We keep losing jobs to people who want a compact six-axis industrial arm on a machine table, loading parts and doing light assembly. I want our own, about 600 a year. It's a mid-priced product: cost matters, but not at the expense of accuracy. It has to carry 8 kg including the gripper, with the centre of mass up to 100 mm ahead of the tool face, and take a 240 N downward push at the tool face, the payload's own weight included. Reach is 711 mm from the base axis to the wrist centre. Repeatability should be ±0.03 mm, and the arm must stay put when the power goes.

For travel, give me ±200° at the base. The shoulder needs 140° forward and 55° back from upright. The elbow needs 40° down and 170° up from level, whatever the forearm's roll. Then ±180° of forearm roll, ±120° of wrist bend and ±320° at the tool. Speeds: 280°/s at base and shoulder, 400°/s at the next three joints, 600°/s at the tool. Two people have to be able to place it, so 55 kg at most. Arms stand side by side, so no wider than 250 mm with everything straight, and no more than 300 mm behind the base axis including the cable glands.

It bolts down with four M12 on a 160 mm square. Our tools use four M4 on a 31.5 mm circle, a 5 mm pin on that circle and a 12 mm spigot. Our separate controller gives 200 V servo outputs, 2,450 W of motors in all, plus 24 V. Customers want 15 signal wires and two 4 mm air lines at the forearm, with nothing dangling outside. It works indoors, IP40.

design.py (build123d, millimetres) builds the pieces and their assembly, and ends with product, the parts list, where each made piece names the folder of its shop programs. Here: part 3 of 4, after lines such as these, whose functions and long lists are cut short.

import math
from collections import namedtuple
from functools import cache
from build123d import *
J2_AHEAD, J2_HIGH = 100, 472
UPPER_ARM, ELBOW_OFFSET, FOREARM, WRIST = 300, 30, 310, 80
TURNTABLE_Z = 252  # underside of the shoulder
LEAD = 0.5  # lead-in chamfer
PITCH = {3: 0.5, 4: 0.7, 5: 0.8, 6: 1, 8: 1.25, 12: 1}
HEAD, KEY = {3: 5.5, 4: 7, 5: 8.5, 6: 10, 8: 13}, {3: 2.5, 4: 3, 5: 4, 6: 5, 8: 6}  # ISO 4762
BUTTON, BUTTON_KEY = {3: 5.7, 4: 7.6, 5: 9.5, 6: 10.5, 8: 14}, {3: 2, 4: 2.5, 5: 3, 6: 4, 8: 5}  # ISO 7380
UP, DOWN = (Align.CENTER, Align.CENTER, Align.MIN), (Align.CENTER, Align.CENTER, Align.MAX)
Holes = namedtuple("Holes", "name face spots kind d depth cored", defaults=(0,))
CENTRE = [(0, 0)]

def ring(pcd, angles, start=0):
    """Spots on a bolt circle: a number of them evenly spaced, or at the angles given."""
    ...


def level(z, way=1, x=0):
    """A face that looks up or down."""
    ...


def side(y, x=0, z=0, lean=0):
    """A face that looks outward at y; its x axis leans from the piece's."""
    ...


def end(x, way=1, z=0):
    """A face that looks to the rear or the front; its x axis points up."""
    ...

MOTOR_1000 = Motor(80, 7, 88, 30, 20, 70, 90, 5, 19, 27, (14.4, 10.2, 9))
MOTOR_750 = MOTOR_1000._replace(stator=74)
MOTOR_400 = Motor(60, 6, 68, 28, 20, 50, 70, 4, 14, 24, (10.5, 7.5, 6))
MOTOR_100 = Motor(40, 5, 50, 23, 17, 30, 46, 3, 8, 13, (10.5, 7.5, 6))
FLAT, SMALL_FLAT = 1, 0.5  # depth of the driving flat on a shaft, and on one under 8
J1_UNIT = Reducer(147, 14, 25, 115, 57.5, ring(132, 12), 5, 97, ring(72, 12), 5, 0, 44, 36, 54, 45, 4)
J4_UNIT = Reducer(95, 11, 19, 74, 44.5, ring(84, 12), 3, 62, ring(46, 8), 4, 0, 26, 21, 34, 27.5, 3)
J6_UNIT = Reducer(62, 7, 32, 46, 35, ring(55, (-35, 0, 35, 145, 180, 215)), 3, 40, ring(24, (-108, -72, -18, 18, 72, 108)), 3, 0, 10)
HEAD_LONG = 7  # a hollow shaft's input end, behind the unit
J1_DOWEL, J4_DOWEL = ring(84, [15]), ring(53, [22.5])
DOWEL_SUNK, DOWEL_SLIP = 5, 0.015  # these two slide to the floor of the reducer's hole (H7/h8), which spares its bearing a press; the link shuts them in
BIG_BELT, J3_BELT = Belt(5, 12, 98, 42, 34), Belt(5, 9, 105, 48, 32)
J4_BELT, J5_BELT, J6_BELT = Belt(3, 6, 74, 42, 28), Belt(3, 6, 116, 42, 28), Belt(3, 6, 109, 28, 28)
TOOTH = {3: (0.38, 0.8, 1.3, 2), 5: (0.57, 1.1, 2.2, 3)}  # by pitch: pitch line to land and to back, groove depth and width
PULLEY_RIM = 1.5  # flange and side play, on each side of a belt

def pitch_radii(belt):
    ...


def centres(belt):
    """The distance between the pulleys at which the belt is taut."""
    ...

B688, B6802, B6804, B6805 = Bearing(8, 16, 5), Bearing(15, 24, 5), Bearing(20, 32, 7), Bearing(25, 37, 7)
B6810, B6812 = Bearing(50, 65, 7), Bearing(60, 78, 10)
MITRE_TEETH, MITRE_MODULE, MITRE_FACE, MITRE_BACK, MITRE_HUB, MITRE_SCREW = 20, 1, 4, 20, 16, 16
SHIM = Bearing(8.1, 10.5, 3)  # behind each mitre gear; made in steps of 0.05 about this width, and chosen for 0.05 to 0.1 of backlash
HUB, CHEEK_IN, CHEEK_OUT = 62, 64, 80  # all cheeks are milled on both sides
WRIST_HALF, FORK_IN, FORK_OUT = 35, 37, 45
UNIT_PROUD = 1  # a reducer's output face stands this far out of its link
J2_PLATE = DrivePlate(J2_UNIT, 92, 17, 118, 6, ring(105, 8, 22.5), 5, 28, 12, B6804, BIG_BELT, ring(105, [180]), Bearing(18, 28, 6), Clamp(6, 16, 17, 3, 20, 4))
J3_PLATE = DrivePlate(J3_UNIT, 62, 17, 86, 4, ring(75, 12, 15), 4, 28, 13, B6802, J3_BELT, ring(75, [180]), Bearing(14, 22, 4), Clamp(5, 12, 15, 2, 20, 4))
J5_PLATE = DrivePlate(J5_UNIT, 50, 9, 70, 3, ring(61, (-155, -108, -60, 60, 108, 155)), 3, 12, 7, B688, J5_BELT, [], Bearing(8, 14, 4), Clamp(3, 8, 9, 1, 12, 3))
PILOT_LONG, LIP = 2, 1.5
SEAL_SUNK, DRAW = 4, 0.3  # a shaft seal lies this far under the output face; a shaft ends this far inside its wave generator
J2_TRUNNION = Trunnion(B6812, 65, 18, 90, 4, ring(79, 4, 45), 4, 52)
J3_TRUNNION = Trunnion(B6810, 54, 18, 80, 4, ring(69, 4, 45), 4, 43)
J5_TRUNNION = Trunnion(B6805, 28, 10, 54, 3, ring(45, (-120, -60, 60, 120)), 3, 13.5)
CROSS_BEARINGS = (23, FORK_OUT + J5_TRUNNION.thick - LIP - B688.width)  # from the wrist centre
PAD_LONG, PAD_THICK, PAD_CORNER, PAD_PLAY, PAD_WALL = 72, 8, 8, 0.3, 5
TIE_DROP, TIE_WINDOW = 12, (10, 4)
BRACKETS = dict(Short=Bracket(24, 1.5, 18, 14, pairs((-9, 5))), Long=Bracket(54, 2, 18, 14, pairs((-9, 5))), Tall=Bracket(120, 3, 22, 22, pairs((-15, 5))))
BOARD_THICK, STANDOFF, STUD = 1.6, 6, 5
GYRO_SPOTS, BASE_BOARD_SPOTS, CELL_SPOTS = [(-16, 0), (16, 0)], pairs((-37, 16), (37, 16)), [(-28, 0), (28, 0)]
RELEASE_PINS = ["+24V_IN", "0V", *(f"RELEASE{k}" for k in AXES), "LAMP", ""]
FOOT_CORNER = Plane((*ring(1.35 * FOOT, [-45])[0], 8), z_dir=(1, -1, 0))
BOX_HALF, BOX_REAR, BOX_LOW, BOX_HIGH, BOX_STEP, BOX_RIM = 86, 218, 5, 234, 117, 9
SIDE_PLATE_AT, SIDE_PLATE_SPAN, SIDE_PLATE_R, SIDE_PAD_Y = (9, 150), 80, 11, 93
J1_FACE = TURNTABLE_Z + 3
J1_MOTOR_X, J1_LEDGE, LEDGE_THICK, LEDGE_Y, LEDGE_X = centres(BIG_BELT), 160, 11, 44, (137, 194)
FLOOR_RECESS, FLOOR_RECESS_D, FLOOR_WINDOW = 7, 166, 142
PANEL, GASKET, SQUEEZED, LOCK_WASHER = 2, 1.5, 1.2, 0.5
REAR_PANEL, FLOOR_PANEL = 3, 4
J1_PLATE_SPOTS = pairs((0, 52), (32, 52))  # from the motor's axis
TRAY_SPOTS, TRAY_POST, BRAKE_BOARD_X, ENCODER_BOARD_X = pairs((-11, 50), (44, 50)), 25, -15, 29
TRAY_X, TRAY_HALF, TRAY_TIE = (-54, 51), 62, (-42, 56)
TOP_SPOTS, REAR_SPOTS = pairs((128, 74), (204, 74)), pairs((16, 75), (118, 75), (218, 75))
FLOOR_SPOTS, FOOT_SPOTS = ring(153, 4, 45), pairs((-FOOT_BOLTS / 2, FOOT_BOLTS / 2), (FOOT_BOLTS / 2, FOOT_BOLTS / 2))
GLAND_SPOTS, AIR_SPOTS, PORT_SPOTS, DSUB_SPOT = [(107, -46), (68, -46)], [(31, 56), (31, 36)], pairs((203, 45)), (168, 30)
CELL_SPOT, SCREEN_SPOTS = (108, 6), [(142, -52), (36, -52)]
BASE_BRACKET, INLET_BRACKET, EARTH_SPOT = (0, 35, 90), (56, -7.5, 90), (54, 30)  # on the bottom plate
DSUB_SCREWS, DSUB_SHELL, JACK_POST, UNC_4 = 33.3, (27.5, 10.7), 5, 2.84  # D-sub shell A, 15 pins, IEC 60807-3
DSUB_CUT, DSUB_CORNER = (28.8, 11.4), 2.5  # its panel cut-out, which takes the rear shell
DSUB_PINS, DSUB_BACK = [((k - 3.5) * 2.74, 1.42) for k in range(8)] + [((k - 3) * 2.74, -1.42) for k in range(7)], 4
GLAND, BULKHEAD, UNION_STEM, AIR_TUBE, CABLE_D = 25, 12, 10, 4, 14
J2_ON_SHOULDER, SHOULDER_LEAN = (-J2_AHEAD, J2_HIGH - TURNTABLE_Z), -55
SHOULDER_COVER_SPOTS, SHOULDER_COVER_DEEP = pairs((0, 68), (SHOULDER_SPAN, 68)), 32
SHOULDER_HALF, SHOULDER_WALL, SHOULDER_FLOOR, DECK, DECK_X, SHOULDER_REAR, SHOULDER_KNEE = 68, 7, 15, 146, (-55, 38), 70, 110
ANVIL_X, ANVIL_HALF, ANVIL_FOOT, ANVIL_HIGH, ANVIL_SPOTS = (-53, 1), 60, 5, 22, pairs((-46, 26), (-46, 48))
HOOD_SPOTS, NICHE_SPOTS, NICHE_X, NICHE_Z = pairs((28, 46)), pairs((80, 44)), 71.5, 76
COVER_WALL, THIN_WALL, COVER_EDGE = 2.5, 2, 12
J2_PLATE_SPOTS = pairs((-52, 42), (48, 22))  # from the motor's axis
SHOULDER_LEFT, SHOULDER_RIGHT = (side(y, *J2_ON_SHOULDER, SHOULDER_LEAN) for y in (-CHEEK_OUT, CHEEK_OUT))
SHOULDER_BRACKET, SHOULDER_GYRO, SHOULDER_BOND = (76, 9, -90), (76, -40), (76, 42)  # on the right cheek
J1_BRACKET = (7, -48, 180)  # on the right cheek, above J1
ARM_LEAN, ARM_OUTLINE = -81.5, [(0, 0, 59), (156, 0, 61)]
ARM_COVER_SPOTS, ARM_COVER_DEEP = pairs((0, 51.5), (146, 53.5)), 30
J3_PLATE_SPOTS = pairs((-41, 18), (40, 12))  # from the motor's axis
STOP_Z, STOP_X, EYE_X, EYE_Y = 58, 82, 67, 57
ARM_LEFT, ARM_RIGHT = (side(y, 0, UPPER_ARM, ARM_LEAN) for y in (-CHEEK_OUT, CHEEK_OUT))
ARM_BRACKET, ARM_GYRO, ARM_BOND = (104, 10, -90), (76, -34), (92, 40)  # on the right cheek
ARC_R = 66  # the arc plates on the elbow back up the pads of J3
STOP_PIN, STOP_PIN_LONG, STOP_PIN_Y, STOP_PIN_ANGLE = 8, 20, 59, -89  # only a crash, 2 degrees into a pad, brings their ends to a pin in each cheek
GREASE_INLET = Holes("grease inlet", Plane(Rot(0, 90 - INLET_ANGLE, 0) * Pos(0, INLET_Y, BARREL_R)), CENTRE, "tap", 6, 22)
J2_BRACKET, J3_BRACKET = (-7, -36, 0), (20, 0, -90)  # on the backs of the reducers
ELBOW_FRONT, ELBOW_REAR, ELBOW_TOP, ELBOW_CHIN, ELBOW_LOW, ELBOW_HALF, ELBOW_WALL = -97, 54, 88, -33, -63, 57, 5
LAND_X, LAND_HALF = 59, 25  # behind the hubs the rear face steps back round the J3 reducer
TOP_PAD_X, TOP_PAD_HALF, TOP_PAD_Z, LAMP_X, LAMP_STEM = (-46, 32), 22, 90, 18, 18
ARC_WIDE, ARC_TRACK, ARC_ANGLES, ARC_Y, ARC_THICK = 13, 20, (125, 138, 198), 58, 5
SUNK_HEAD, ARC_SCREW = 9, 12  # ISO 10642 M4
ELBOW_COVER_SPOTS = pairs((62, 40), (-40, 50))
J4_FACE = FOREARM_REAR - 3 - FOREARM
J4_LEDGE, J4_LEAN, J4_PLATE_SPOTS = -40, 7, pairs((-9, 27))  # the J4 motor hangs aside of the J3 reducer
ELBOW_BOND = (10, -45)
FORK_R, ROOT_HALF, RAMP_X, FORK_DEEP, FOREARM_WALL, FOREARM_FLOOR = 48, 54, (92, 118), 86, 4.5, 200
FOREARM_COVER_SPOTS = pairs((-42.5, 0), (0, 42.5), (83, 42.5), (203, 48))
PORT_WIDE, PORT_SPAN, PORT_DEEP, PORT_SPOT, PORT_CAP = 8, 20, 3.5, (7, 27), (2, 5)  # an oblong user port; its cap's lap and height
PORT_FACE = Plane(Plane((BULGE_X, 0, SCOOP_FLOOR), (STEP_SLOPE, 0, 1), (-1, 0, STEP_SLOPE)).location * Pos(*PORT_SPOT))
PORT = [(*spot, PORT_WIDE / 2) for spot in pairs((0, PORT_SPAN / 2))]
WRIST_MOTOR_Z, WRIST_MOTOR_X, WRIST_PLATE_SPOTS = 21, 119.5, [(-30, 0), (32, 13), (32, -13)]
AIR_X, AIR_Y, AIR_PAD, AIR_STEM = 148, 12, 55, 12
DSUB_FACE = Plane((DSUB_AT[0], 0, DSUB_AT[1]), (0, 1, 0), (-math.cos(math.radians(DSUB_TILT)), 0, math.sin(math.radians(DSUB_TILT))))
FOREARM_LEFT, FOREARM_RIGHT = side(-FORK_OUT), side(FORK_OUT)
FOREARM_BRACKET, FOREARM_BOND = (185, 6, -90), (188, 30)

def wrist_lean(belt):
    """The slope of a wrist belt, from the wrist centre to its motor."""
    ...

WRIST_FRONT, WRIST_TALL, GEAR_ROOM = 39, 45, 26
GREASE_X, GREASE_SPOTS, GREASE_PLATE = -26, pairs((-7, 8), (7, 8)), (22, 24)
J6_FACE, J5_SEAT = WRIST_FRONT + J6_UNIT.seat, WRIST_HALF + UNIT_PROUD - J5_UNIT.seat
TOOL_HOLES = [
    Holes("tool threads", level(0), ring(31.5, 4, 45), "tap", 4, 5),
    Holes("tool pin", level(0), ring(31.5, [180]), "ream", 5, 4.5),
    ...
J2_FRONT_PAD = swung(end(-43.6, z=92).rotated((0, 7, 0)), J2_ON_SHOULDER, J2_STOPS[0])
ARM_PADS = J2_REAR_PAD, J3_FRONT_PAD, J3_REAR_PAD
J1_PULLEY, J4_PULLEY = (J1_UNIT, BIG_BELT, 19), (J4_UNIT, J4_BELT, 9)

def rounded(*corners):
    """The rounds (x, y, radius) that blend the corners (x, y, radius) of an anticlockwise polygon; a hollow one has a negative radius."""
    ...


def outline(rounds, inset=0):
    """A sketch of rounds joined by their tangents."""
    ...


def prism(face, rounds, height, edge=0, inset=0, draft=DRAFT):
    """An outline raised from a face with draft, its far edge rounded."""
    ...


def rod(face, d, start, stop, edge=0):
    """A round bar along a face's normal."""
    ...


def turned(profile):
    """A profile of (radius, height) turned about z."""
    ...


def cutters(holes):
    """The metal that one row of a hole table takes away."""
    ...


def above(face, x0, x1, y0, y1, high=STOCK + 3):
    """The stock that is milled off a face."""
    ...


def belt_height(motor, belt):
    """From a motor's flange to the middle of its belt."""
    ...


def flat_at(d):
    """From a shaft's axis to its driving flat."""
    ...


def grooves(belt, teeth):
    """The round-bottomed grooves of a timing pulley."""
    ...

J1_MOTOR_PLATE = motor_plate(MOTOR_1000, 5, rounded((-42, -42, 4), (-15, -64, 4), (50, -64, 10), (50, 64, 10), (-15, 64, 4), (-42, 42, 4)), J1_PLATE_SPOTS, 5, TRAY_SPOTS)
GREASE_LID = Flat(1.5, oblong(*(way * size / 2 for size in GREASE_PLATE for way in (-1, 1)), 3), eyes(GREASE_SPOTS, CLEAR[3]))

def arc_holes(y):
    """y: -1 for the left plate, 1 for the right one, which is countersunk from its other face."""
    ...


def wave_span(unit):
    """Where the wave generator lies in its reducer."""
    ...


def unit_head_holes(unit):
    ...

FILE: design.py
def make_wave_generator(unit):
    low, high = wave_span(unit)
    with BuildPart() as part:
        add(rod(Plane.XY, unit.out - 2.1, low, high))
        if unit.bore:  # on its hollow shaft
            tail = -unit.length - HEAD_LONG
            add([rod(Plane.XY, unit.shaft, tail, -0.5), rod(Plane.XY, unit.head, tail, -unit.length - 0.4)])
            add([rod(Plane.XY, unit.bore, tail, 0), *cutters(unit_head_holes(unit)[0])], mode=Mode.SUBTRACT)
        elif unit is J6_UNIT:  # on its input shaft, which has a shoulder for the gear's shim
            add([rod(Plane.XY, B688.bore, 8 - J6_FACE, low), rod(Plane.XY, unit.shaft, MITRE_BACK + SHIM.width - J6_FACE, low)])
            add(above(end(flat_at(B688.bore)), -J6_FACE, MITRE_BACK - J6_FACE, -10, 10), mode=Mode.SUBTRACT)
        else:  # with a flatted bore
            with BuildSketch(level(low)):
                Circle(unit.shaft / 2)
                split(bisect_by=Plane.YZ.offset(flat_at(unit.shaft) + 0.01), keep=Keep.BOTTOM)
            extrude(amount=high - low, mode=Mode.SUBTRACT)
            add(rod(level(high), unit.shaft, -1.5, 0), mode=Mode.SUBTRACT)
    return part.part


def pulley_screw(belt):
    return 5 if belt.pitch == 5 else 3


def hub_holes(d, r, bore, z=0):
    """Two threads for set screws, a quarter turn apart."""
    return [Holes("", Plane((x, y, z), z_dir=(x, y, 0)), CENTRE, "drill", d, r - bore / 2 + FLAT) for x, y in ((r, 0), (0, r))]


def pulley_holes(belt, teeth, bore):
    return hub_holes(pulley_screw(belt), teeth * belt.pitch / math.tau, bore)


def make_pulley(belt, teeth, bore, flanged):
    tip, half = teeth * belt.pitch / math.tau - TOOTH[belt.pitch][0], belt.width / 2 + PULLEY_RIM
    with BuildPart() as part:
        with BuildSketch():
            Circle(tip)
            add(grooves(belt, teeth), mode=Mode.SUBTRACT)
        extrude(amount=half - flanged, both=True)
        if flanged:
            add([rod(level(0, way), 2 * tip + 4, half - 1, half) for way in (1, -1)])
        Hole(bore / 2)
        for holes in pulley_holes(belt, teeth, bore):
            add(cutters(holes), mode=Mode.SUBTRACT)
    return part.part


def belt_point(belt, s, h):
    """The point s along a belt, clockwise from the top of the driven pulley, and h outside its pitch line."""
    (r1, r2), c = pitch_radii(belt), centres(belt)
    a = math.asin((r1 - r2) / c)
    run, wrap = c * math.cos(a), r2 * (math.pi - 2 * a)
    if s < run:
        x, r, turn, on = 0, r1, math.pi / 2 - a, s
    elif s < 2 * run + wrap:
        x, r, turn, on = c, r2, math.pi / 2 - a - min(s - run, wrap) / r2, max(s - run - wrap, 0)
    else:
        x, r, turn, on = 0, r1, a - math.pi / 2 - (s - 2 * run - wrap) / r1, 0
    return x + (r + h) * math.cos(turn) + on * math.sin(turn), (r + h) * math.sin(turn) - on * math.cos(turn)


def belt_phases(belt):
    """The angles at which the driven and the driving pulley mesh with the belt as drawn."""
    (r1, r2), c = pitch_radii(belt), centres(belt)
    a = math.asin((r1 - r2) / c)
    return math.degrees(math.pi / 2 - a + belt.pitch / 2 / r1), math.degrees(math.pi / 2 - a + (c * math.cos(a) - belt.pitch / 2) % belt.pitch / r2)


def make_belt(belt):
    land, back, deep, wide = TOOTH[belt.pitch]
    tooth = [(-0.47 * wide, -land), (-0.25 * wide, -land - 0.8 * deep), (0.25 * wide, -land - 0.8 * deep), (0.47 * wide, -land)]
    with BuildPart() as part:
        with BuildSketch():
            add(outline([(x, 0, r + back) for x, r in zip((0, centres(belt)), pitch_radii(belt))]))
            Polygon(*[belt_point(belt, (k + 0.5) * belt.pitch + s, h) for k in range(belt.teeth) for s, h in tooth][::-1], align=None, mode=Mode.SUBTRACT)
        extrude(amount=belt.width / 2, both=True)
    return part.part


MITRE_HOLES = hub_holes(3, MITRE_HUB / 2, B688.bore, MITRE_SCREW)


def make_mitre_gear():
    """From the apex of its pitch cone."""
    m, cone = MITRE_MODULE, MITRE_TEETH * MITRE_MODULE / math.sqrt(2)
    toe = 1 - MITRE_FACE / cone

    def at(h, f):
        return f * (cone + h * m) / math.sqrt(2), f * (cone - h * m) / math.sqrt(2)

    with BuildPart() as part:
        add(turned([(0, at(-2, toe)[1]), at(-2, toe), at(1, toe), at(1, 1), at(-2, 1), (MITRE_HUB / 2, at(-2, 1)[1]), (MITRE_HUB / 2, MITRE_BACK), (0, MITRE_BACK)]))
        flank = [(-1.25, 0.48), (-0.5, 0.66), (0, 0.83), (0.5, 1.07), (1.2, 1.48)]
        gap = Solid.make_loft([Wire.make_polygon([(at(h, f)[0], w * m * f, at(h, f)[1]) for h, w in flank + [(h, -w) for h, w in flank[::-1]]]) for f in (toe - 0.05, 1.05)], ruled=True)
        with PolarLocations(0, MITRE_TEETH):
            add(gap, mode=Mode.SUBTRACT)
        Hole(B688.bore / 2)
        for holes in MITRE_HOLES:
            add(cutters(holes), mode=Mode.SUBTRACT)
    return part.part


def make_bearing_ring(bearing, outer):
    parting = bearing.bore / 2 + (bearing.od - bearing.bore) / 6
    with BuildPart() as part:
        Cylinder(bearing.od / 2 if outer else parting, bearing.width, align=UP)
        Hole(parting + 0.05 if outer else bearing.bore / 2)
        chamfer(part.edges().filter_by(GeomType.CIRCLE), 0.3)
        half, middle = bearing.width / 5 + 0.02 * outer, bearing.width / 2  # the row of balls as a band on the inner ring, and its race
        add(turned([(parting, middle - half), (parting + half, middle - half), (parting + half, middle + half), (parting, middle + half)]), mode=Mode.SUBTRACT if outer else Mode.ADD)
    return part.part


def make_screw(kind, d, long):
    """ISO 4762 cap, ISO 7380 button or ISO 4026 set screw."""
    r, tip = d / 2, 0.6 * PITCH[d]
    head, high, key = {"Cap": (HEAD[d] / 2, d, KEY[d]), "Button": (BUTTON[d] / 2, 0.55 * d, BUTTON_KEY[d]), "Set": (r, 0, d / 2)}[kind]
    crown = {"Cap": [(head, 0), (head, 0.9 * d), (head - 0.1 * d, d)], "Button": [(head, 0), (head, 0.15 * high), (0.8 * head, 0.65 * high), (0.45 * head, high)], "Set": []}[kind]
    with BuildPart() as part:
        add(turned([(0, -long), (r - tip, -long), (r, tip - long), (r, 0), *crown, (0, high)]))
        with BuildSketch(level(high)):
            RegularPolygon(key / 2, 6, major_radius=False)
        extrude(amount=-0.4 * d, mode=Mode.SUBTRACT)
    return part.part


def make_sunk_screw():
    """ISO 10642 M4, from the top of its head."""
    with BuildPart() as part:
        add(turned([(0, -ARC_SCREW), (1.6, -ARC_SCREW), (2, 0.4 - ARC_SCREW), (2, 2 - SUNK_HEAD / 2), (SUNK_HEAD / 2, 0), (0, 0)]))
        add(hexagon(BUTTON_KEY[4], -1.6, 0), mode=Mode.SUBTRACT)
    return part.part


def make_dowel(d, long):
    with BuildPart() as part:
        Cylinder(d / 2, long, align=UP)
        chamfer(part.edges().filter_by(GeomType.CIRCLE), 0.4)
    return part.part


def make_shaft_seal(seal):
    """From its back; the lip points toward the grease."""
    lip, rim, low = seal.bore / 2 - 0.03, seal.od / 2 + 0.02, -seal.width
    return turned([(lip + 0.6, 0), (lip, 0.7 * low), (lip + 0.4, 0.85 * low), (lip + 1.2, 0.85 * low), (lip + 1.4, -1), (rim - 1, -1), (rim - 1, low), (rim - 0.3, low), (rim, low + LEAD), (rim, 0)])


def make_sealing_cap(clamp):
    r = clamp.cap / 2 + 0.02
    return turned([(0, -clamp.cap_thick), (r - 0.3, -clamp.cap_thick), (r, LEAD - clamp.cap_thick), (r, 0), (0, 0)])


def hexagon(across, start, stop):
    with BuildPart() as part:
        with BuildSketch(level(start)):
            RegularPolygon(across / 2, 6, major_radius=False)
        extrude(amount=stop - start)
    return part.part


def make_nut(d, across, high):
    with BuildPart() as part:
        add(hexagon(across, 0, high))
        Hole(d / 2)
    return part.part


def make_washer(bore, d, thick):
    with BuildPart() as part:
        Cylinder(d / 2, thick, align=UP)
        Hole(bore / 2)
    return part.part


def make_end_washer(clamp):
    return make_washer(clamp.screw + 0.3, clamp.washer, clamp.thick)


def make_standoff(stud, d=3, high=STANDOFF):
    with BuildPart() as part:
        add(hexagon(HEAD[d], 0, high))
        Cylinder(d / 2, stud, align=DOWN)
        add(rod(level(high), d, -min(high - 1, 10), 0), mode=Mode.SUBTRACT)
    return part.part


def make_jack_post():
    """The female screw lock of a D-sub, 4-40 UNC."""
    with BuildPart() as part:
        add(hexagon(4.75, 0, JACK_POST))
        Cylinder(1.5, 6, align=DOWN)
        add(rod(level(JACK_POST), UNC_4, -4, 0), mode=Mode.SUBTRACT)
    return part.part


def make_gland():
    with BuildPart() as part:
        add([rod(Plane.XY, GLAND, -9, 0), hexagon(33, 0, 11), rod(Plane.XY, 30, 11, 17), rod(Plane.XY, 36, 17, 45, edge=3), hexagon(33, 19, 35)])
        Hole(CABLE_D / 2)
    return part.part


def make_bulkhead(bore):
    """A straight push-in bulkhead union or, without a bore, a capped port."""
    with BuildPart() as part:
        add([rod(Plane.XY, BULKHEAD, -UNION_STEM, 0), hexagon(15, 0, 5), rod(Plane.XY, 13, 5, 8), rod(Plane.XY, 16, 8, 17, edge=1)])
        if bore:
            Hole(bore / 2)
    return part.part


def make_air_elbow():
    """Its swivel points forward, a little upward."""
    nozzle = Plane((0, 0, 6.5), z_dir=(-math.cos(0.2), 0, math.sin(0.2)))
    with BuildPart() as part:
        add([rod(Plane.XY, 8, -AIR_STEM, 0), hexagon(10, 0, 3), rod(Plane.XY, 9.5, 2, 11.5, edge=1), rod(nozzle, 8.5, 0, 18)])
        add([rod(Plane.XY, AIR_TUBE, -AIR_STEM, 0), rod(Plane.XY, 3, 0, 8.8), rod(nozzle, AIR_TUBE, 0, 18)], mode=Mode.SUBTRACT)
    return part.part


def make_user_socket():
    with BuildPart() as part:
        with BuildSketch():
            RectangleRounded(39.2, 12.5, 1)
            with Locations(ring(DSUB_SCREWS, 2)):
                Circle(1.6, mode=Mode.SUBTRACT)
        extrude(amount=1)
        add(prism(Plane.XY, rounded((-11.3, -4, 2.5), (11.3, -4, 2.5), (12.7, 4, 2.5), (-12.7, 4, 2.5)), 7, draft=0))
        u, v = (size / 2 - DSUB_CORNER for size in DSUB_SHELL)
        short = u - 2 * v * math.tan(math.radians(10))
        add(prism(level(-DSUB_BACK), [(*spot, DSUB_CORNER) for spot in ((-short, -v), (short, -v), (u, v), (-u, v))], DSUB_BACK, draft=0))
        add(cutters(Holes("", level(7), DSUB_PINS, "drill", 1.1, 4)), mode=Mode.SUBTRACT)
    return part.part


def make_lamp_body():
    return turned([(0, -LAMP_STEM), (6, -LAMP_STEM), (6, 0), (11, 0), (10, 3), (0, 3)])


def make_lamp_lens():
    with BuildPart() as part:
        add(rod(Plane.XY, 11, 3, 8))
        fillet(part.edges().sort_by(Axis.Z)[-1], 4)
    return part.part


def make_plug(d, wall, barb, head):
    """A rubber blanking plug for a hole of d; its barb springs out behind the wall."""
    r, tip = d / 2, -wall - 2.5
    return turned([(0, tip), (r - LEAD, tip), (r + barb, -wall), (r + 0.1, -wall), (r + 0.1, 0), (r + 2.5, 0), (r + 2, head), (0, head)])


def make_port_plug(wall, barb):
    """An oblong blanking plug with a flat cap."""
    lap, high = PORT_CAP
    with BuildPart() as part:
        add(prism(Plane.XY, PORT, high, edge=1, inset=-lap, draft=0))
        add(prism(level(-wall), PORT, wall, inset=-0.1, draft=0))
        add(prism(level(-wall, -1), PORT, 2.5, inset=-barb, draft=25))
    return part.part


# ================================================================ where every copy sits, in the order of assembly
SHOULDER_AT, ARM_AT = Pos(0, 0, TURNTABLE_Z), Pos(-J2_AHEAD, 0, J2_HIGH)
ELBOW_AT = ARM_AT * Pos(0, 0, UPPER_ARM)
WRIST_AT = ELBOW_AT * Pos(-FOREARM, 0, ELBOW_OFFSET)
TRAY_AT = Pos(J1_MOTOR_X, 0, J1_LEDGE + J1_MOTOR_PLATE.thick + TRAY_POST + PANEL)
FLIP = Rot(180, 0, 0)
PLACES, BODIES, JOINS, JOINTS, COUPLES, DRIVEN_BY, FASTENERS, EARTH_POINTS = {}, {"base": []}, [], [], [], {}, {}, {}


def fit(piece, body, *places):
    """Places copies of a piece on a body, and gives their names."""
    first = sum(name.rpartition("-")[0] == piece for name in PLACES) + 1
    names = [f"{piece}-{first + k}" for k in range(len(places))]
    PLACES.update(zip(names, places))
    BODIES.setdefault(body, []).extend(names)
    return names


def point(place, *at):
    return [round(v, 3) for v in (place * Pos(*at) if at else place).position]


def way(place, local=(0, 0, 1)):
    return [round(v, 5) for v in (place * Pos(*local)).position - place.position]


def lift(z, turn=0):
    return Pos(0, 0, z) * Rot(0, 0, turn)


def put(names, place, travel=40):
    """A step that brings copies in against the z axis of a place."""
    return {"put": names, "from": way(place), "travel": travel}


def mount(piece, body, place, travel=40):
    return put(fit(piece, body, place), place, travel)


def group(name, steps, place, travel):
    return [{"group": name, "steps": steps}, put(["@" + name], place, travel)]


def screws(d, long, body, face, spots, kind="Cap"):
    """Screws in the drives, and all set screws, get medium thread locker; those of the ABS covers go in dry."""
    FASTENERS[name := f"{kind} screw M{d}x{long}"] = {"bought": f"{dict(Cap='ISO4762', Button='ISO7380', Set='ISO4026', Sunk='ISO10642')[kind]} M{d}x{long}", "finish": "blackened steel"}
    return put(fit(name, body, *(face * Pos(*spot) for spot in spots)), face, long + 2)


def set_screws(d, body, hub, bore):
    """One set screw bears on the flat of a shaft; a second, a quarter turn on, takes up the play of the bore."""
    return [screws(d, d + 1, body, hub * lift(0, turn) * end(r + d + 1).location, CENTRE, "Set") for turn, r in ((0, flat_at(bore)), (90, bore / 2))]


def pressed(piece, body, place, into, travel=20, join="press"):
    step = mount(piece, body, place, travel)
    JOINS.append([step["put"][0], into, join])
    return step


def stop_pad(casting, at, face):
    return pressed("Stop pad", casting.lower(), at * face.offset(-PAD_THICK).location, f"{casting}-1", join="glue")


def hinge(name, on, moves, place, limits=None):
    JOINTS.append({"name": name, "type": "hinge", "on": on, "moves": moves, "at": point(place), "axis": way(place), **({"range": list(limits)} if limits else {})})


def bearing(size, place, inner, outer):
    """Both rings of a ball bearing; inner, outer: the ring's body, and the copy that it is pressed to, if any."""
    names = []
    for which, (body, seat) in (("inner", inner), ("outer", outer)):
        names += fit(f"Bearing {size} {which} ring", body, place)
        JOINS.extend([[names[-1], seat, "press"]] if seat else [])
    return names


def reducer(axis, place, housing, output, lean=0, phase=0):
    return {"put": fit(f"{axis} reducer housing", housing, place) + fit(f"{axis} flexspline", output, place * lift(0, lean)) + fit(f"{axis} wave generator", f"{axis} input", place * lift(0, lean + phase))}


def gearing(axis, on, place, ratio, output="flexspline"):
    hinge(f"{axis} input", on, f"{axis} input", place)
    COUPLES.append({"follows": f"{axis} input", "drive": axis, "ratio": ratio, "between": [f"{axis} wave generator-1", f"{axis} {output}-1"], "unit": True})


def bracket(size, body, face, u, v, turn, inward=False):
    """A cable bracket and its screws; inward: its upright reaches in through a window."""
    place, thick = face * Pos(u, v) * lift(0, turn), BRACKETS[size].thick
    name = fit(f"{size} cable bracket", body, place * lift(thick) * FLIP if inward else place)
    return [put(name, face, 60), screws(3, 8 if thick > 2 else 6, body, place * lift(thick), BRACKETS[size].spots)]


def bonded(face, spots):
    """The screws of a painted plate on a gasket: serrated washers lock them, and bite through the paint to earth the plate."""
    return [put(fit("Earth lock washer", "base", *(face * Pos(*spot) for spot in spots)), face, 10), screws(4, 12, "base", face * lift(LOCK_WASHER), spots, "Button")]


def earth_screw(name, piece, body, place):
    """A screw for a ring terminal, on a serrated washer."""
    EARTH_POINTS[name] = f"{piece}-1", place * lift(LOCK_WASHER)
    seat = place * lift(LOCK_WASHER + 0.8)
    return [mount("Earth lock washer", body, place, 10), mount("Earth screw", body, seat, 10) if body == "base" else screws(4, 10, body, seat, CENTRE)]


def user_socket(body, place):
    return [mount("User socket", body, place, 15), put(fit("Jack post", body, *(place * Pos(*spot, 1) for spot in ring(DSUB_SCREWS, 2))), place, 8)]


def board(piece, body, face, spots, post="Standoff"):
    return [put(fit(post, body, *(face * Pos(*spot) for spot in spots)), face, 10), mount(piece, body, face * lift(STANDOFF)),
            screws(3, 6, body, face * lift(STANDOFF + BOARD_THICK), spots)]


def servo(axis, body, watts, motor, flange, plate, thick, pulley, belt, lean=0):
    """A motor on its plate with its pulley, as built on the bench; lean: the belt's direction on the flange."""
    rotor, hub = f"{axis} rotor", flange * lift(belt_height(motor, belt), lean + belt_phases(belt)[1])
    unit = [fit(f"Motor {watts} W {part}", rotor if part == "rotor" else body, hub * lift(-belt_height(motor, belt)) if part == "rotor" else flange)[0] for part in ("stator", "rotor", "brake", "encoder")]
    wheel = mount(pulley, rotor, hub)
    hinge(rotor, body, rotor, flange)
    DRIVEN_BY[axis] = dict(unit=unit, motor=motor, flange=flange, pulley=wheel["put"][0])
    return [{"put": unit}, mount(plate, body, flange), screws(motor.screw, motor.flange + thick, body, flange * lift(-motor.flange) * FLIP, ring(motor.pcd, 4, 45)),
            wheel, *set_screws(pulley_screw(belt), rotor, hub, motor.shaft)]


def belted(axis, piece, body, place, driven, joint=None):
    name = fit(piece, body, place)
    COUPLES.append({"follows": f"{axis} rotor", "drive": joint or f"{axis} input", "between": [DRIVEN_BY[axis]["pulley"], driven], "belt": name[0]})
    return {"put": name, "in_place": "wound"}


def hollow_drive(axis, fixed, moving, place, pulley, lean=0):
    """A hollow reducer with its pulley, as built on the bench; lean: the belt's direction from the x axis of place."""
    unit, belt, long = pulley
    phase = lean + belt_phases(belt)[0]
    hub = place * lift(-unit.length - HEAD_LONG, phase) * FLIP
    gearing(axis, fixed, place, -RATIO[axis])
    return [*group(f"{axis} reducer", [reducer(axis, place, fixed, moving, phase=phase), mount(f"{axis} hollow pulley", f"{axis} input", hub),
                                       screws(unit.head_screw, long + unit.head_screw + 2, f"{axis} input", hub * lift(long), ring(unit.head_pcd, 6))], place, 110),
            screws(unit.screw, CASE_SCREW[axis], fixed, place * lift(-unit.top), unit.spots)]


def sleeved(axis, piece, place, floor):
    """A link with its cable sleeve, pressed in from the reducer's side."""
    body = piece.lower()
    link, sleeve = fit(piece, body, place), fit(f"{axis} sleeve", body, floor)
    JOINS.append([*sleeve, *link, "press"])
    return group(body, [{"put": link}, put(sleeve, floor * FLIP, 30)], floor, 120)


def fork_link(axis, fork, link, casting, at, half, lean, plate, size, support, clip=None):
    """The reducer, on liquid gasket, and the support bearing, fitted to the inner link of a fork."""
    unit, place = plate.unit, at * side(-half - UNIT_PROUD).location
    steps = [reducer(axis, place, link, fork, lean, belt_phases(plate.belt)[0]), pressed(f"Shaft seal {plate.seal.bore}", fork, place * lift(-SEAL_SUNK), f"{axis} flexspline-1"),
             *(bracket("Short", link, place * lift(-unit.length) * FLIP, *clip) if clip else [])]
    seat = at * side(half - support.width).location
    return [*group(f"{axis} reducer", steps, place, 110), screws(unit.screw, CASE_SCREW[axis], link, place * lift(-unit.top), unit.spots),
            put(bearing(size, seat, (fork, None), (link, casting)), seat)]


def fork_drive(axis, fork, link, casting, cheek, plate, size, motor, pulley, lengths):
    """The drive plate with the input shaft, pushed in through a cheek, and the pulley on it.
    Through the other cheek an end screw draws the wave generator against the shaft's shoulder, and a cap shuts the reducer."""
    face, spinning, shaft = cheek * lift(-plate.long), f"{axis} input", f"{axis} input shaft-1"
    turning, rings = face * lift(0, belt_phases(plate.belt)[0]), ((spinning, shaft), (fork, f"{axis} drive plate-1"))
    hub = turning * lift(plate.long + belt_height(motor, plate.belt))
    clamp, inner, back = plate.clamp, face * lift(wave_span(plate.unit)[0]) * FLIP, face * lift(-plate.unit.length) * FLIP
    gearing(axis, fork, face, -RATIO[axis] - 1, "reducer housing")
    cartridge = [{"put": fit(f"{axis} input shaft", spinning, turning)}, put(bearing(size, face * lift(-PILOT_LONG), *rings), face * FLIP, 70),
                 put(bearing(size, face * lift(plate.nose - LIP - plate.bearing.width), *rings), face), mount(f"{axis} drive plate", fork, face, 60)]
    return [*(pressed("Dowel", fork, cheek * Pos(*spot, -5.5), casting) for spot in plate.dowel), *group(f"{axis} cartridge", cartridge, face, 90),
            screws(plate.unit.out_screw, lengths[0], fork, face * lift(plate.grip), plate.unit.out_spots), screws(plate.screw, lengths[1], fork, cheek * lift(plate.thick), plate.spots),
            mount(f"End washer M{clamp.screw}", spinning, inner, 12), screws(clamp.screw, clamp.long, spinning, inner * lift(clamp.thick), CENTRE, "Button"),
            pressed(f"Sealing cap {clamp.cap}", link, back, f"{axis} reducer housing-1", clamp.cap_thick + 1),
            mount(pulley, spinning, hub), *set_screws(pulley_screw(plate.belt), spinning, hub, motor.shaft)]


def cable_trunnion(axis, fork, cheek, trunnion):
    return [mount(f"{axis} trunnion", fork, cheek), screws(trunnion.screw, 12, fork, cheek * lift(trunnion.thick), trunnion.spots)]


def last(piece):
    return [name for name in PLACES if name.rpartition("-")[0] == piece][-1]


RATIO = dict(J1=80, J2=80, J3=50, J4=50, J5=50, J6=50)
CASE_SCREW = dict(J1=20, J2=20, J3=20, J4=14, J5=20, J6=30)
J1_AT, J4_AT, J6_AT = lift(J1_FACE), ELBOW_AT * end(J4_FACE, -1, ELBOW_OFFSET).location * lift(0, 180), WRIST_AT * end(-J6_FACE, -1).location
# The controller ends each range, and keeps the arm off its own base and the floor.
# Only an unrolled forearm folds into the upper fork: unless J4 is at 0, the controller holds J3 between -48 and 197.
hinge("J1", "base", "shoulder", J1_AT, (-240, 240))
hinge("J2", "shoulder", "upper arm", ARM_AT * Rot(-90, 0, 0), (-158, 65))
hinge("J3", "upper arm", "elbow", ELBOW_AT * Rot(-90, 0, 0), (-61, 202))
hinge("J4", "elbow", "forearm", J4_AT, (-200, 200))
hinge("J5", "forearm", "wrist", WRIST_AT * Rot(-90, 0, 0), (-135, 135))
hinge("J6", "wrist", "flange", J6_AT, (-360, 360))


def base_steps():
    flange, floor = Pos(J1_MOTOR_X, 0, J1_LEDGE), SHOULDER_AT * lift(SHOULDER_FLOOR)
    return [{"put": fit("Base", "base", Location())}, screws(5, 6, "base", FOOT_CORNER.location, CENTRE, "Button"), *hollow_drive("J1", "base", "shoulder", J1_AT, J1_PULLEY),
            *group("J1 motor", servo("J1", "base", 1000, MOTOR_1000, flange, "J1 motor plate", 5, "Pulley 5M 34", BIG_BELT), end(0).location, 130),
            screws(5, 16, "base", flange * lift(5), J1_PLATE_SPOTS),
            belted("J1", "Belt 490", "base", lift(J1_LEDGE + belt_height(MOTOR_1000, BIG_BELT)), "J1 hollow pulley-1"),
            mount("Slip dowel", "shoulder", J1_AT * Pos(*J1_DOWEL[0], -DOWEL_SUNK), 20), *sleeved("J1", "Shoulder", SHOULDER_AT, floor), screws(5, 20, "shoulder", floor, J1_UNIT.out_spots),
            mount("Stop anvil", "shoulder", SHOULDER_AT * lift(DECK), 160), screws(5, 12, "shoulder", SHOULDER_AT * lift(DECK + ANVIL_FOOT), ANVIL_SPOTS, "Button"),
            stop_pad("Shoulder", SHOULDER_AT, J2_FRONT_PAD)]


def arm_steps():
    left, right = SHOULDER_AT * SHOULDER_LEFT.location, SHOULDER_AT * SHOULDER_RIGHT.location
    flange = left * Pos(centres(BIG_BELT), 0)
    link = [{"put": fit("Upper arm", "upper arm", ARM_AT)}, *fork_link("J2", "shoulder", "upper arm", "Upper arm-1", ARM_AT, HUB, SHOULDER_LEAN, J2_PLATE, 6812, B6812, J2_BRACKET),
            *(stop_pad("Upper arm", ARM_AT, face) for face in ARM_PADS), screws(6, 8, "upper arm", ARM_AT * GREASE_INLET.face.offset(-0.5).location, CENTRE, "Set")]
    return [*group("upper arm", link, ARM_AT, 170), *(screws(6, 8, "upper arm", ARM_AT * side(y * EYE_Y, EYE_X, STOP_Z).location, CENTRE, "Button") for y in (-1, 1)),
            *cable_trunnion("J2", "shoulder", right, J2_TRUNNION), *fork_drive("J2", "shoulder", "upper arm", "Shoulder-1", left, J2_PLATE, 6804, MOTOR_750, "Pulley 5M 42", (20, 16)),
            *group("J2 motor", servo("J2", "shoulder", 750, MOTOR_750, flange, "J2 motor plate", 5, "Pulley 5M 34", BIG_BELT), flange, 150),
            screws(5, 16, "shoulder", flange * lift(5), J2_PLATE_SPOTS), belted("J2", "Belt 490", "shoulder", left * lift(belt_height(MOTOR_750, BIG_BELT)), "Pulley 5M 42-1")]


def elbow_steps():
    left, right = ARM_AT * ARM_LEFT.location, ARM_AT * ARM_RIGHT.location
    flange, j4_flange = left * Pos(centres(J3_BELT), 0), J4_AT * lift(0, -J4_LEAN) * Pos(centres(J4_BELT), 0, J4_FACE - J4_LEDGE - 3)
    link = [{"put": fit("Elbow", "elbow", ELBOW_AT)}, *hollow_drive("J4", "elbow", "forearm", J4_AT, J4_PULLEY, -J4_LEAN),
            *group("J4 motor", servo("J4", "elbow", 100, MOTOR_100, j4_flange * lift(0, 180), "J4 motor plate", 3, "Pulley 3M 28", J4_BELT, 180), j4_flange * FLIP, 130),
            screws(4, 10, "elbow", j4_flange * lift(0, 180) * FLIP, J4_PLATE_SPOTS),
            belted("J4", "Belt 222", "elbow", j4_flange * Pos(-centres(J4_BELT), 0, belt_height(MOTOR_100, J4_BELT)), "J4 hollow pulley-1"),
            *fork_link("J3", "upper arm", "elbow", "Elbow-1", ELBOW_AT, HUB, ARM_LEAN, J3_PLATE, 6810, B6810, J3_BRACKET)]
    for piece, y, seat in (("Arc plate", -1, ARC_Y), ("Right arc plate", 1, -ARC_Y - ARC_THICK)):
        face = ELBOW_AT * side(y * (ARC_Y + ARC_THICK)).location
        link += [put(fit(piece, "elbow", ELBOW_AT * Plane.XZ.offset(seat).location), face), screws(4, ARC_SCREW, "elbow", face, arc_holes(y).spots, "Sunk")]
    lamp = ELBOW_AT * Pos(LAMP_X, 0, TOP_PAD_Z)
    link.append(put(fit("Lamp body", "elbow", lamp) + fit("Lamp lens", "elbow", lamp), lamp))
    return [*group("elbow", link, ELBOW_AT, 160), *cable_trunnion("J3", "upper arm", right, J3_TRUNNION),
            *fork_drive("J3", "upper arm", "elbow", "Upper arm-1", left, J3_PLATE, 6802, MOTOR_400, "Pulley 5M 48", (20, 12)),
            *(pressed("Stop pin", "upper arm", ELBOW_AT * side(y * STOP_PIN_Y, lean=STOP_PIN_ANGLE).location * Pos(ARC_R, 0), "Upper arm-1", 30) for y in (-1, 1)),
            *group("J3 motor", servo("J3", "upper arm", 400, MOTOR_400, flange, "J3 motor plate", 4, "Pulley 5M 32", J3_BELT), flange, 140),
            screws(4, 12, "upper arm", flange * lift(4), J3_PLATE_SPOTS), belted("J3", "Belt 525", "upper arm", left * lift(belt_height(MOTOR_400, J3_BELT)), "Pulley 5M 48-1")]

def wrist_steps():
    left, right, floor = WRIST_AT * FOREARM_LEFT.location, WRIST_AT * FOREARM_RIGHT.location, WRIST_AT * end(FOREARM_FLOOR, -1).location
    turn = wrist_lean(J6_BELT) + belt_phases(J6_BELT)[0]
    cross, mesh = right * lift(-FORK_OUT, turn), 90 - turn + 180 / MITRE_TEETH
    gear, hub, tool = J6_AT * lift(-J6_FACE, mesh), cross * lift(FORK_OUT + belt_height(MOTOR_100, J6_BELT)), J6_AT * lift(WRIST - J6_FACE)
    lid, rings = WRIST_AT * level(-WRIST_TALL, -1, GREASE_X).location, (("cross shaft", "Cross shaft-1"), ("forearm", "J5 trunnion-1"))
    gearing("J6", "wrist", J6_AT, -RATIO["J6"])
    hinge("cross shaft", "wrist", "cross shaft", cross)
    # The cross shaft runs in the forearm's trunnion; its turn is counted from the wrist, and J5's share in it stands under "with"
    COUPLES.append({"follows": "cross shaft", "drive": "J6 input", "ratio": -1, "between": ["Mitre gear-2", "Mitre gear-1"]})
    steps = [mount("Slip dowel", "forearm", J4_AT * Pos(*J4_DOWEL[0], -DOWEL_SUNK), 20), *sleeved("J4", "Forearm", WRIST_AT, floor),
             screws(4, 14, "forearm", floor, J4_UNIT.out_spots), pressed("Fork plug", "forearm", WRIST_AT * end(FORK_DEEP, -1).location, "Forearm-1", 150, "snap")]
    j6 = [reducer("J6", J6_AT, "wrist", "flange", phase=mesh), put(fit("Gear shim", "J6 input", gear * lift(MITRE_BACK)), gear * FLIP),
          put(fit("Mitre gear", "J6 input", gear), gear * FLIP), *set_screws(3, "J6 input", gear * lift(MITRE_SCREW), B688.bore)]
    link = [{"put": fit("Wrist housing", "wrist", WRIST_AT)}, *group("J6 reducer", j6, J6_AT, 60), screws(3, CASE_SCREW["J6"], "wrist", J6_AT * lift(-J6_UNIT.top), J6_UNIT.spots),
            mount("Tool flange", "flange", tool, 60), screws(3, 12, "flange", tool * lift(-TOOL_HOLES[-1].depth), J6_UNIT.out_spots),
            *fork_link("J5", "forearm", "wrist", "Wrist housing-1", WRIST_AT, WRIST_HALF, wrist_lean(J5_BELT), J5_PLATE, 6805, B6805),
            mount("Grease gasket", "wrist", lid), mount("Grease lid", "wrist", lid * lift(SQUEEZED)), screws(3, 8, "wrist", lid * lift(SQUEEZED + GREASE_LID.thick), GREASE_SPOTS, "Button")]
    cartridge = [{"put": fit("Cross shaft", "cross shaft", cross)}, put(bearing(688, cross * lift(CROSS_BEARINGS[0]), *rings), cross * FLIP), put(bearing(688, cross * lift(CROSS_BEARINGS[1]), *rings), cross),
                 mount("J5 trunnion", "forearm", right, 60), put(fit("Gear shim", "cross shaft", cross * lift(MITRE_BACK)), cross * FLIP),
                 put(fit("Mitre gear", "cross shaft", cross), cross * FLIP), *set_screws(3, "cross shaft", cross * lift(MITRE_SCREW), B688.bore),
                 mount("Plain pulley 3M 28", "cross shaft", hub), *set_screws(3, "cross shaft", hub, B688.bore)]
    driven = {"J6": "Plain pulley 3M 28-1", "J5": "Pulley 3M 42-1"}
    steps += [*group("wrist", link, J6_AT, 120), *fork_drive("J5", "forearm", "wrist", "Forearm-1", left * lift(0, wrist_lean(J5_BELT)), J5_PLATE, 688, MOTOR_100, "Pulley 3M 42", (12, 8)),
              *group("J6 cartridge", cartridge, right, 60), screws(3, 8, "forearm", right * lift(J5_TRUNNION.thick), J5_TRUNNION.spots)]
    for axis, cheek, belt, joint in (("J5", left, J5_BELT, None), ("J6", right, J6_BELT, "cross shaft")):
        flange = cheek * lift(0, wrist_lean(belt)) * Pos(centres(belt), 0) * lift(0, -wrist_lean(belt))
        steps += [*group(f"{axis} motor", servo(axis, "forearm", 100, MOTOR_100, flange, "Wrist motor plate", 3, "Pulley 3M 28", belt, wrist_lean(belt)), flange, 110),
                  screws(3, 8, "forearm", cheek * Pos(WRIST_MOTOR_X, -WRIST_MOTOR_Z, 3), WRIST_PLATE_SPOTS),
                  belted(axis, f"Belt {belt.pitch * belt.teeth}", "forearm", cheek * lift(belt_height(MOTOR_100, belt), wrist_lean(belt)), driven[axis], joint)]
    return steps


def wiring_steps():
    shoulder, arm, forearm = SHOULDER_AT * SHOULDER_RIGHT.location, ARM_AT * ARM_RIGHT.location, WRIST_AT * FOREARM_RIGHT.location
    floor, rear = lift(FLOOR_RECESS), end(BOX_REAR + SQUEEZED).location
    outside = rear * lift(REAR_PANEL)
    bottom = [{"put": fit("Bottom plate", "base", floor * lift(-FLOOR_PANEL))}, *bracket("Tall", "base", floor, *BASE_BRACKET), *bracket("Long", "base", floor, *INLET_BRACKET),
              *earth_screw("earth1", "Bottom plate", "base", floor * Pos(*EARTH_SPOT) * lift(0, -90))]
    tray = [{"put": fit("Board tray", "base", TRAY_AT * lift(-PANEL))}, *board("Encoder board", "base", TRAY_AT * Pos(ENCODER_BOARD_X, 0) * lift(0, 90), BASE_BOARD_SPOTS, "Panel standoff"),
            *board("Brake board", "base", TRAY_AT * Pos(BRAKE_BOARD_X, 0) * lift(0, 90), BASE_BOARD_SPOTS, "Panel standoff")]
    panel = [{"put": fit("Connector plate", "base", rear)}]
    for piece, nut, spots in (("Gland", "Gland nut", GLAND_SPOTS), ("Air union", "Bulkhead nut", AIR_SPOTS), ("Capped port", "Bulkhead nut", PORT_SPOTS)):
        panel += [put(fit(piece, "base", *(outside * Pos(*s) for s in spots)), rear), put(fit(nut, "base", *(rear * Pos(*s) * FLIP for s in spots)), rear * FLIP)]
    for name, spot in zip(("power screen", "signal screen"), SCREEN_SPOTS):
        panel += earth_screw(name, "Connector plate", "base", rear * Pos(*spot) * lift(0, 90) * FLIP)
    panel += [*user_socket("base", outside * Pos(*DSUB_SPOT)), *board("Battery board", "base", rear * Pos(*CELL_SPOT) * FLIP, CELL_SPOTS, "Panel standoff")]
    return [put(fit("Tray post", "base", *(TRAY_AT * Pos(*spot, -PANEL - TRAY_POST) for spot in TRAY_SPOTS)), TRAY_AT, 80), *group("board tray", tray, rear, 140), screws(4, 10, "base", TRAY_AT, TRAY_SPOTS),
            *bracket("Short", "shoulder", SHOULDER_AT * side(CHEEK_OUT).location, *J1_BRACKET, inward=True), *bracket("Short", "shoulder", shoulder, *SHOULDER_BRACKET),
            *bracket("Short", "upper arm", arm, *ARM_BRACKET), *bracket("Long", "forearm", forearm, *FOREARM_BRACKET, inward=True),
            *earth_screw("earth2", "Shoulder", "shoulder", shoulder * Pos(*SHOULDER_BOND)), *earth_screw("earth3", "Upper arm", "upper arm", arm * Pos(*ARM_BOND)),
            *earth_screw("earth4", "Elbow", "elbow", ELBOW_AT * end(LAND_X).location * Pos(*ELBOW_BOND) * lift(0, 90)), *earth_screw("earth5", "Forearm", "forearm", forearm * Pos(*FOREARM_BOND) * lift(0, 180)),
            *board("Gyro board", "shoulder", shoulder * Pos(*SHOULDER_GYRO), GYRO_SPOTS), *board("Gyro board", "upper arm", arm * Pos(*ARM_GYRO), GYRO_SPOTS),
            *user_socket("forearm", WRIST_AT * DSUB_FACE.location), *(mount("Air elbow", "forearm", WRIST_AT * Pos(AIR_X, y, AIR_PAD)) for y in (-AIR_Y, AIR_Y)),
            *group("bottom plate", bottom, FLIP, 120), screws(4, 10, "base", floor * lift(-FLOOR_PANEL) * FLIP, FLOOR_SPOTS, "Button"),
            mount("Connector gasket", "base", end(BOX_REAR).location), *group("connector plate", panel, rear, 60), *bonded(outside, REAR_SPOTS)]


def cover_steps():
    steps = [put(fit("Shoulder hood", "shoulder", SHOULDER_AT * lift(DECK)), end(0).location, 160),
             *(screws(4, 10, "shoulder", SHOULDER_AT * lift(z + COVER_WALL), spots) for z, spots in ((DECK, HOOD_SPOTS), (NICHE_Z, NICHE_SPOTS)))]
    for piece, body, at, faces, spots, screw, long, wall in (
            ("Shoulder cover", "shoulder", SHOULDER_AT, [SHOULDER_LEFT, SHOULDER_RIGHT], SHOULDER_COVER_SPOTS, 4, 10, COVER_WALL),
            ("Arm cover", "upper arm", ARM_AT, [ARM_LEFT, ARM_RIGHT], ARM_COVER_SPOTS, 4, 10, COVER_WALL),
            ("Elbow cover", "elbow", ELBOW_AT, [end(ELBOW_REAR)], ELBOW_COVER_SPOTS, 3, 8, THIN_WALL),
            ("Forearm cover", "forearm", WRIST_AT, [FOREARM_LEFT, FOREARM_RIGHT], FOREARM_COVER_SPOTS, 3, 8, THIN_WALL)):
        for face in faces:
            steps += [mount(piece, body, at * face.location, 60), screws(screw, long, body, at * face.location * lift(wall), spots)]
            if body == "forearm":
                steps.append(pressed("Port plug", body, at * face.location * PORT_FACE.location, last(piece), 8, "snap"))
    for y in (-1, 1):
        pad = side(y * SIDE_PAD_Y, *SIDE_PLATE_AT).location
        steps += [mount("Side plate", "base", pad), screws(8, 12, "base", pad * lift(PANEL), ring(SIDE_PLATE_SPAN, 2), "Button")]
    return steps + [mount("Top gasket", "base", lift(BOX_HIGH), 10), mount("Top plate", "base", lift(BOX_HIGH + SQUEEZED)), *bonded(lift(BOX_HIGH + SQUEEZED + PANEL), TOP_SPOTS)]


ORDER = base_steps() + arm_steps() + elbow_steps() + wrist_steps() + wiring_steps() + cover_steps()


# ================================================================ wiring
# The controller stands in a cabinet of its own; its stop button cuts the motor supply and the 24 V, and the brakes fall in.
# Its amplifiers limit each motor's current and trip on overload. Its two cables end at the glands' mouths here
#   200 V, three phases from each of its six servo amplifiers: power cable, plug pair, motors (5.7, 4, 2.4 and 3 x 1.1 A).
#   24 V, 2.1 A: power cable, plug pair, brake board (3.15 A fuse; a self-resetting fuse and a switch each), brakes. The lamp has a line of its own beside them.
#   24 V, 0.15 A, always on: signal cable, encoder board. It makes 5 V, 0.6 A for six encoders and two gyro boards, which answer on screened RS-485 pairs.
#   3.6 V, 0.1 mA for two years: battery board, encoder board, encoders.
#   Earth: power cable, star, and an AWG18 wire to a screw on each link (0.04 ohm to the forearm), which earths its motors. Both cables' screens end on the connector plate.
#   For the user: 15 wires and two air hoses from the connector plate to the forearm.
PHASES = {1: ("AWG18", 5.7), 2: ("AWG20", 4), 3: ("AWG22", 2.4), 4: ("AWG26", 1.1), 5: ("AWG26", 1.1), 6: ("AWG26", 1.1)}
COLOURS = ["red", "black", "blue", "white", "orange", "yellow", "violet", "grey", "brown", "pink"]
FLEX = "PTFE flex 600 V"  # all that passes a joint is fine-stranded torsion wire, greased and loose in a braid
FINE, EARTH_WIRE, PAIR_D = f"AWG28 {FLEX}", f"AWG18 {FLEX} green-yellow", 2.1
# Lines are (net, wire, amps), from pin 1 on.
POWER_LINES = [(f"{phase}{k}", f"{size} {FLEX} {colour}", amps) for k, (size, amps) in PHASES.items() for phase, colour in zip("UVW", COLOURS)] + [("PE", EARTH_WIRE, 0)]
CONTROL_LINES = [(net, f"AWG24 {FLEX} {COLOURS[k]}", 2.1 if k < 2 else 0.02) for k, net in enumerate(RELEASE_PINS[:-1])]
USER_LINES = [(f"USER{k}", f"{FINE} {COLOURS[k % 10]}", 0.3) for k in range(1, len(DSUB_PINS) + 1)]
HAND_PINS = [f"hand{k}.{pin}" for k in (1, 2) for pin in range(1, 9)]
# Plug pairs behind the connector plate: the plate comes away with its cables, and a new J1 belt passes over the harness's ends.
# Those in the forearm are small enough for the socket's cut-out and the J4 sleeve.
INLINE = {"power": ("Mini-Fit 2x10", [146, 60, 112], "base"), "control": ("Micro-Fit 2x5", [146, 66, 76], "base"), "user": ("Micro-Fit 2x8", [150, -60, 120], "base"),
          "hand1": ("DF11 2x4", [-232, -26, 818], "forearm"), "hand2": ("DF11 2x4", [-232, 26, 818], "forearm")}


def plug(on, by, place, **more):
    return {"on": on, "by": by, "at": point(place), "out": way(place), "row": way(place, (1, 0, 0)), **more}


def tie(copy, r, upright=False):
    """A bundle of radius r on a bracket: across its upright, or along it."""
    place, high = PLACES[copy], BRACKETS[copy.split()[0]].high
    return {"tie": copy, "at": point(place, r, 0, high - (TIE_DROP if upright else 7)), "along": way(place, (0, 0, 1) if upright else (0, 1, 0))}


def tray_tie(y, r):
    return {"tie": "Board tray-1", "at": point(TRAY_AT, TRAY_TIE[0], y * TRAY_TIE[1], r), "along": [1, 0, 0]}


def post_tie(copy, r):
    return {"tie": copy, "at": point(PLACES[copy], HEAD[4] / math.sqrt(3) + r, 0, TRAY_POST / 2), "along": [0, 0, 1]}


def coil(place, angles, radii, heights):
    """Points on a coil round the z axis of a place, an eighth of a turn apart; each pair gives the first and the last value."""
    steps = round(abs(angles[1] - angles[0]) / 45)
    marks = [[a + (b - a) * k / steps for a, b in (angles, radii, heights)] for k in range(steps + 1)]
    return [point(place * lift(z, turn), r, 0) for turn, r, z in marks]


def ring_terminal(name):
    copy, place = EARTH_POINTS[name]
    return {"on": copy, "by": "ring M4", "at": point(place), "out": way(place, (1, 0, 0)), "row": way(place)}


def screened_pair(start, stop, cores):
    """cores: net and both pins of its two wires and, where it is taken to a pin, of its screen."""
    return {"kind": "2x0.08 screened twisted-pair robot cable", "d": PAIR_D, "from": start, "to": stop,
            "cores": [[net, str(a), str(b), colour, 0] for (net, a, b), colour in zip(cores, ("blue", "white", "screen"))]}


def solder_cups(copy):
    place = PLACES[copy] * lift(-DSUB_BACK)
    return plug(copy, "solder", place * FLIP, pins={str(k): point(place, *spot, 0) for k, spot in enumerate(DSUB_PINS, 1)})


def inlet(gland, kind, screen, cores):
    """A controller cable: clamped in its gland, and stripped behind it. Gives its ends, its hold and the cable."""
    place = PLACES[gland]
    ends = {"controller": {"by": "open", "at": point(place, 0, 0, 46), "out": way(place * FLIP)},
            "inlet": {"by": "strip", "at": point(place, 0, 0, -13), "along": way(place * FLIP)}, "screen": ring_terminal(screen)}
    cable = {"kind": kind, "d": CABLE_D, "from": "controller", "to": "inlet", "cores": [[net, net, net, wire, amps] for net, wire, amps in cores]}
    return ends, {"gland": {"by": gland, "at": point(place, 0, 0, 18), "along": way(place * FLIP)}}, cable


def inline(name, out, other):
    by, at, body = INLINE[name]
    lie = {"out": [out, 0, 0], "row": [0, 0, 1]} if body == "base" else {"out": [0, 0, out], "row": [1, 0, 0], "keyed": "by a marker sleeve"}
    return {"by": by, "at": at, "body": body, "mates": f"{other}.{name}", **lie}


def power_harness():
    lines = [(name, pin, net, f"0.75 mm2 {FLEX} {wire.split()[-1]}", amps) for name, cores in (("power", POWER_LINES), ("control", CONTROL_LINES), ("screen", [("POWER_SCREEN", "black", 0)]))
             for pin, (net, wire, amps) in enumerate(cores, 1)]
    ends, holds, cable = inlet("Gland-1", "28x0.75 screened cable with drain wire", "power screen", [line[2:] for line in lines])
    ends |= {name: inline(name, 1, "Arm") | {"fitted_in_place": True} for name in ("power", "control")}  # the housings go on once the cable is through its gland
    return {"name": "Power", "after": "@bottom plate", "ends": ends, "holds": holds, "cables": [cable],
            "runs": [["controller", 28, "gland", 31, "inlet", 60, "power"], ["inlet", 75, "control"], ["inlet", 70, [198, 40, 122], [206, 28, 138], "screen"]],
            "wires": [[net, f"inlet.{net}", f"{name}.{pin}", wire, amps] for name, pin, net, wire, amps in lines]}


def user_harness():
    return {"name": "User", "after": "@bottom plate", "ends": {"socket": solder_cups("User socket-1"), "user": inline("user", 1, "Arm")}, "runs": [["socket", 100, [204, -40, 150], [185, -58, 128], "user"]],
            "wires": [[net, f"socket.{pin}", f"user.{pin}", wire, amps] for pin, (net, wire, amps) in enumerate(USER_LINES, 1)]}


def hand_harness():
    """The forearm's socket is soldered to its tails on the bench; their plugs go in through its cut-out."""
    return {"name": "Hand", "after": "Gyro board-2", "ends": {"socket": solder_cups("User socket-2"), **{name: inline(name, 1, "Arm") for name in ("hand1", "hand2")}},
            "holds": {"fork": {"at": [-219, 0, 848], "along": [0, 0, -1]}},
            "runs": [["socket", 15, "fork", 45, "hand1"], ["fork", 45, "hand2"]],
            "wires": [[net, f"socket.{k}", pin, wire, amps] for k, (pin, (net, wire, amps)) in enumerate(zip(HAND_PINS, USER_LINES), 1)]}
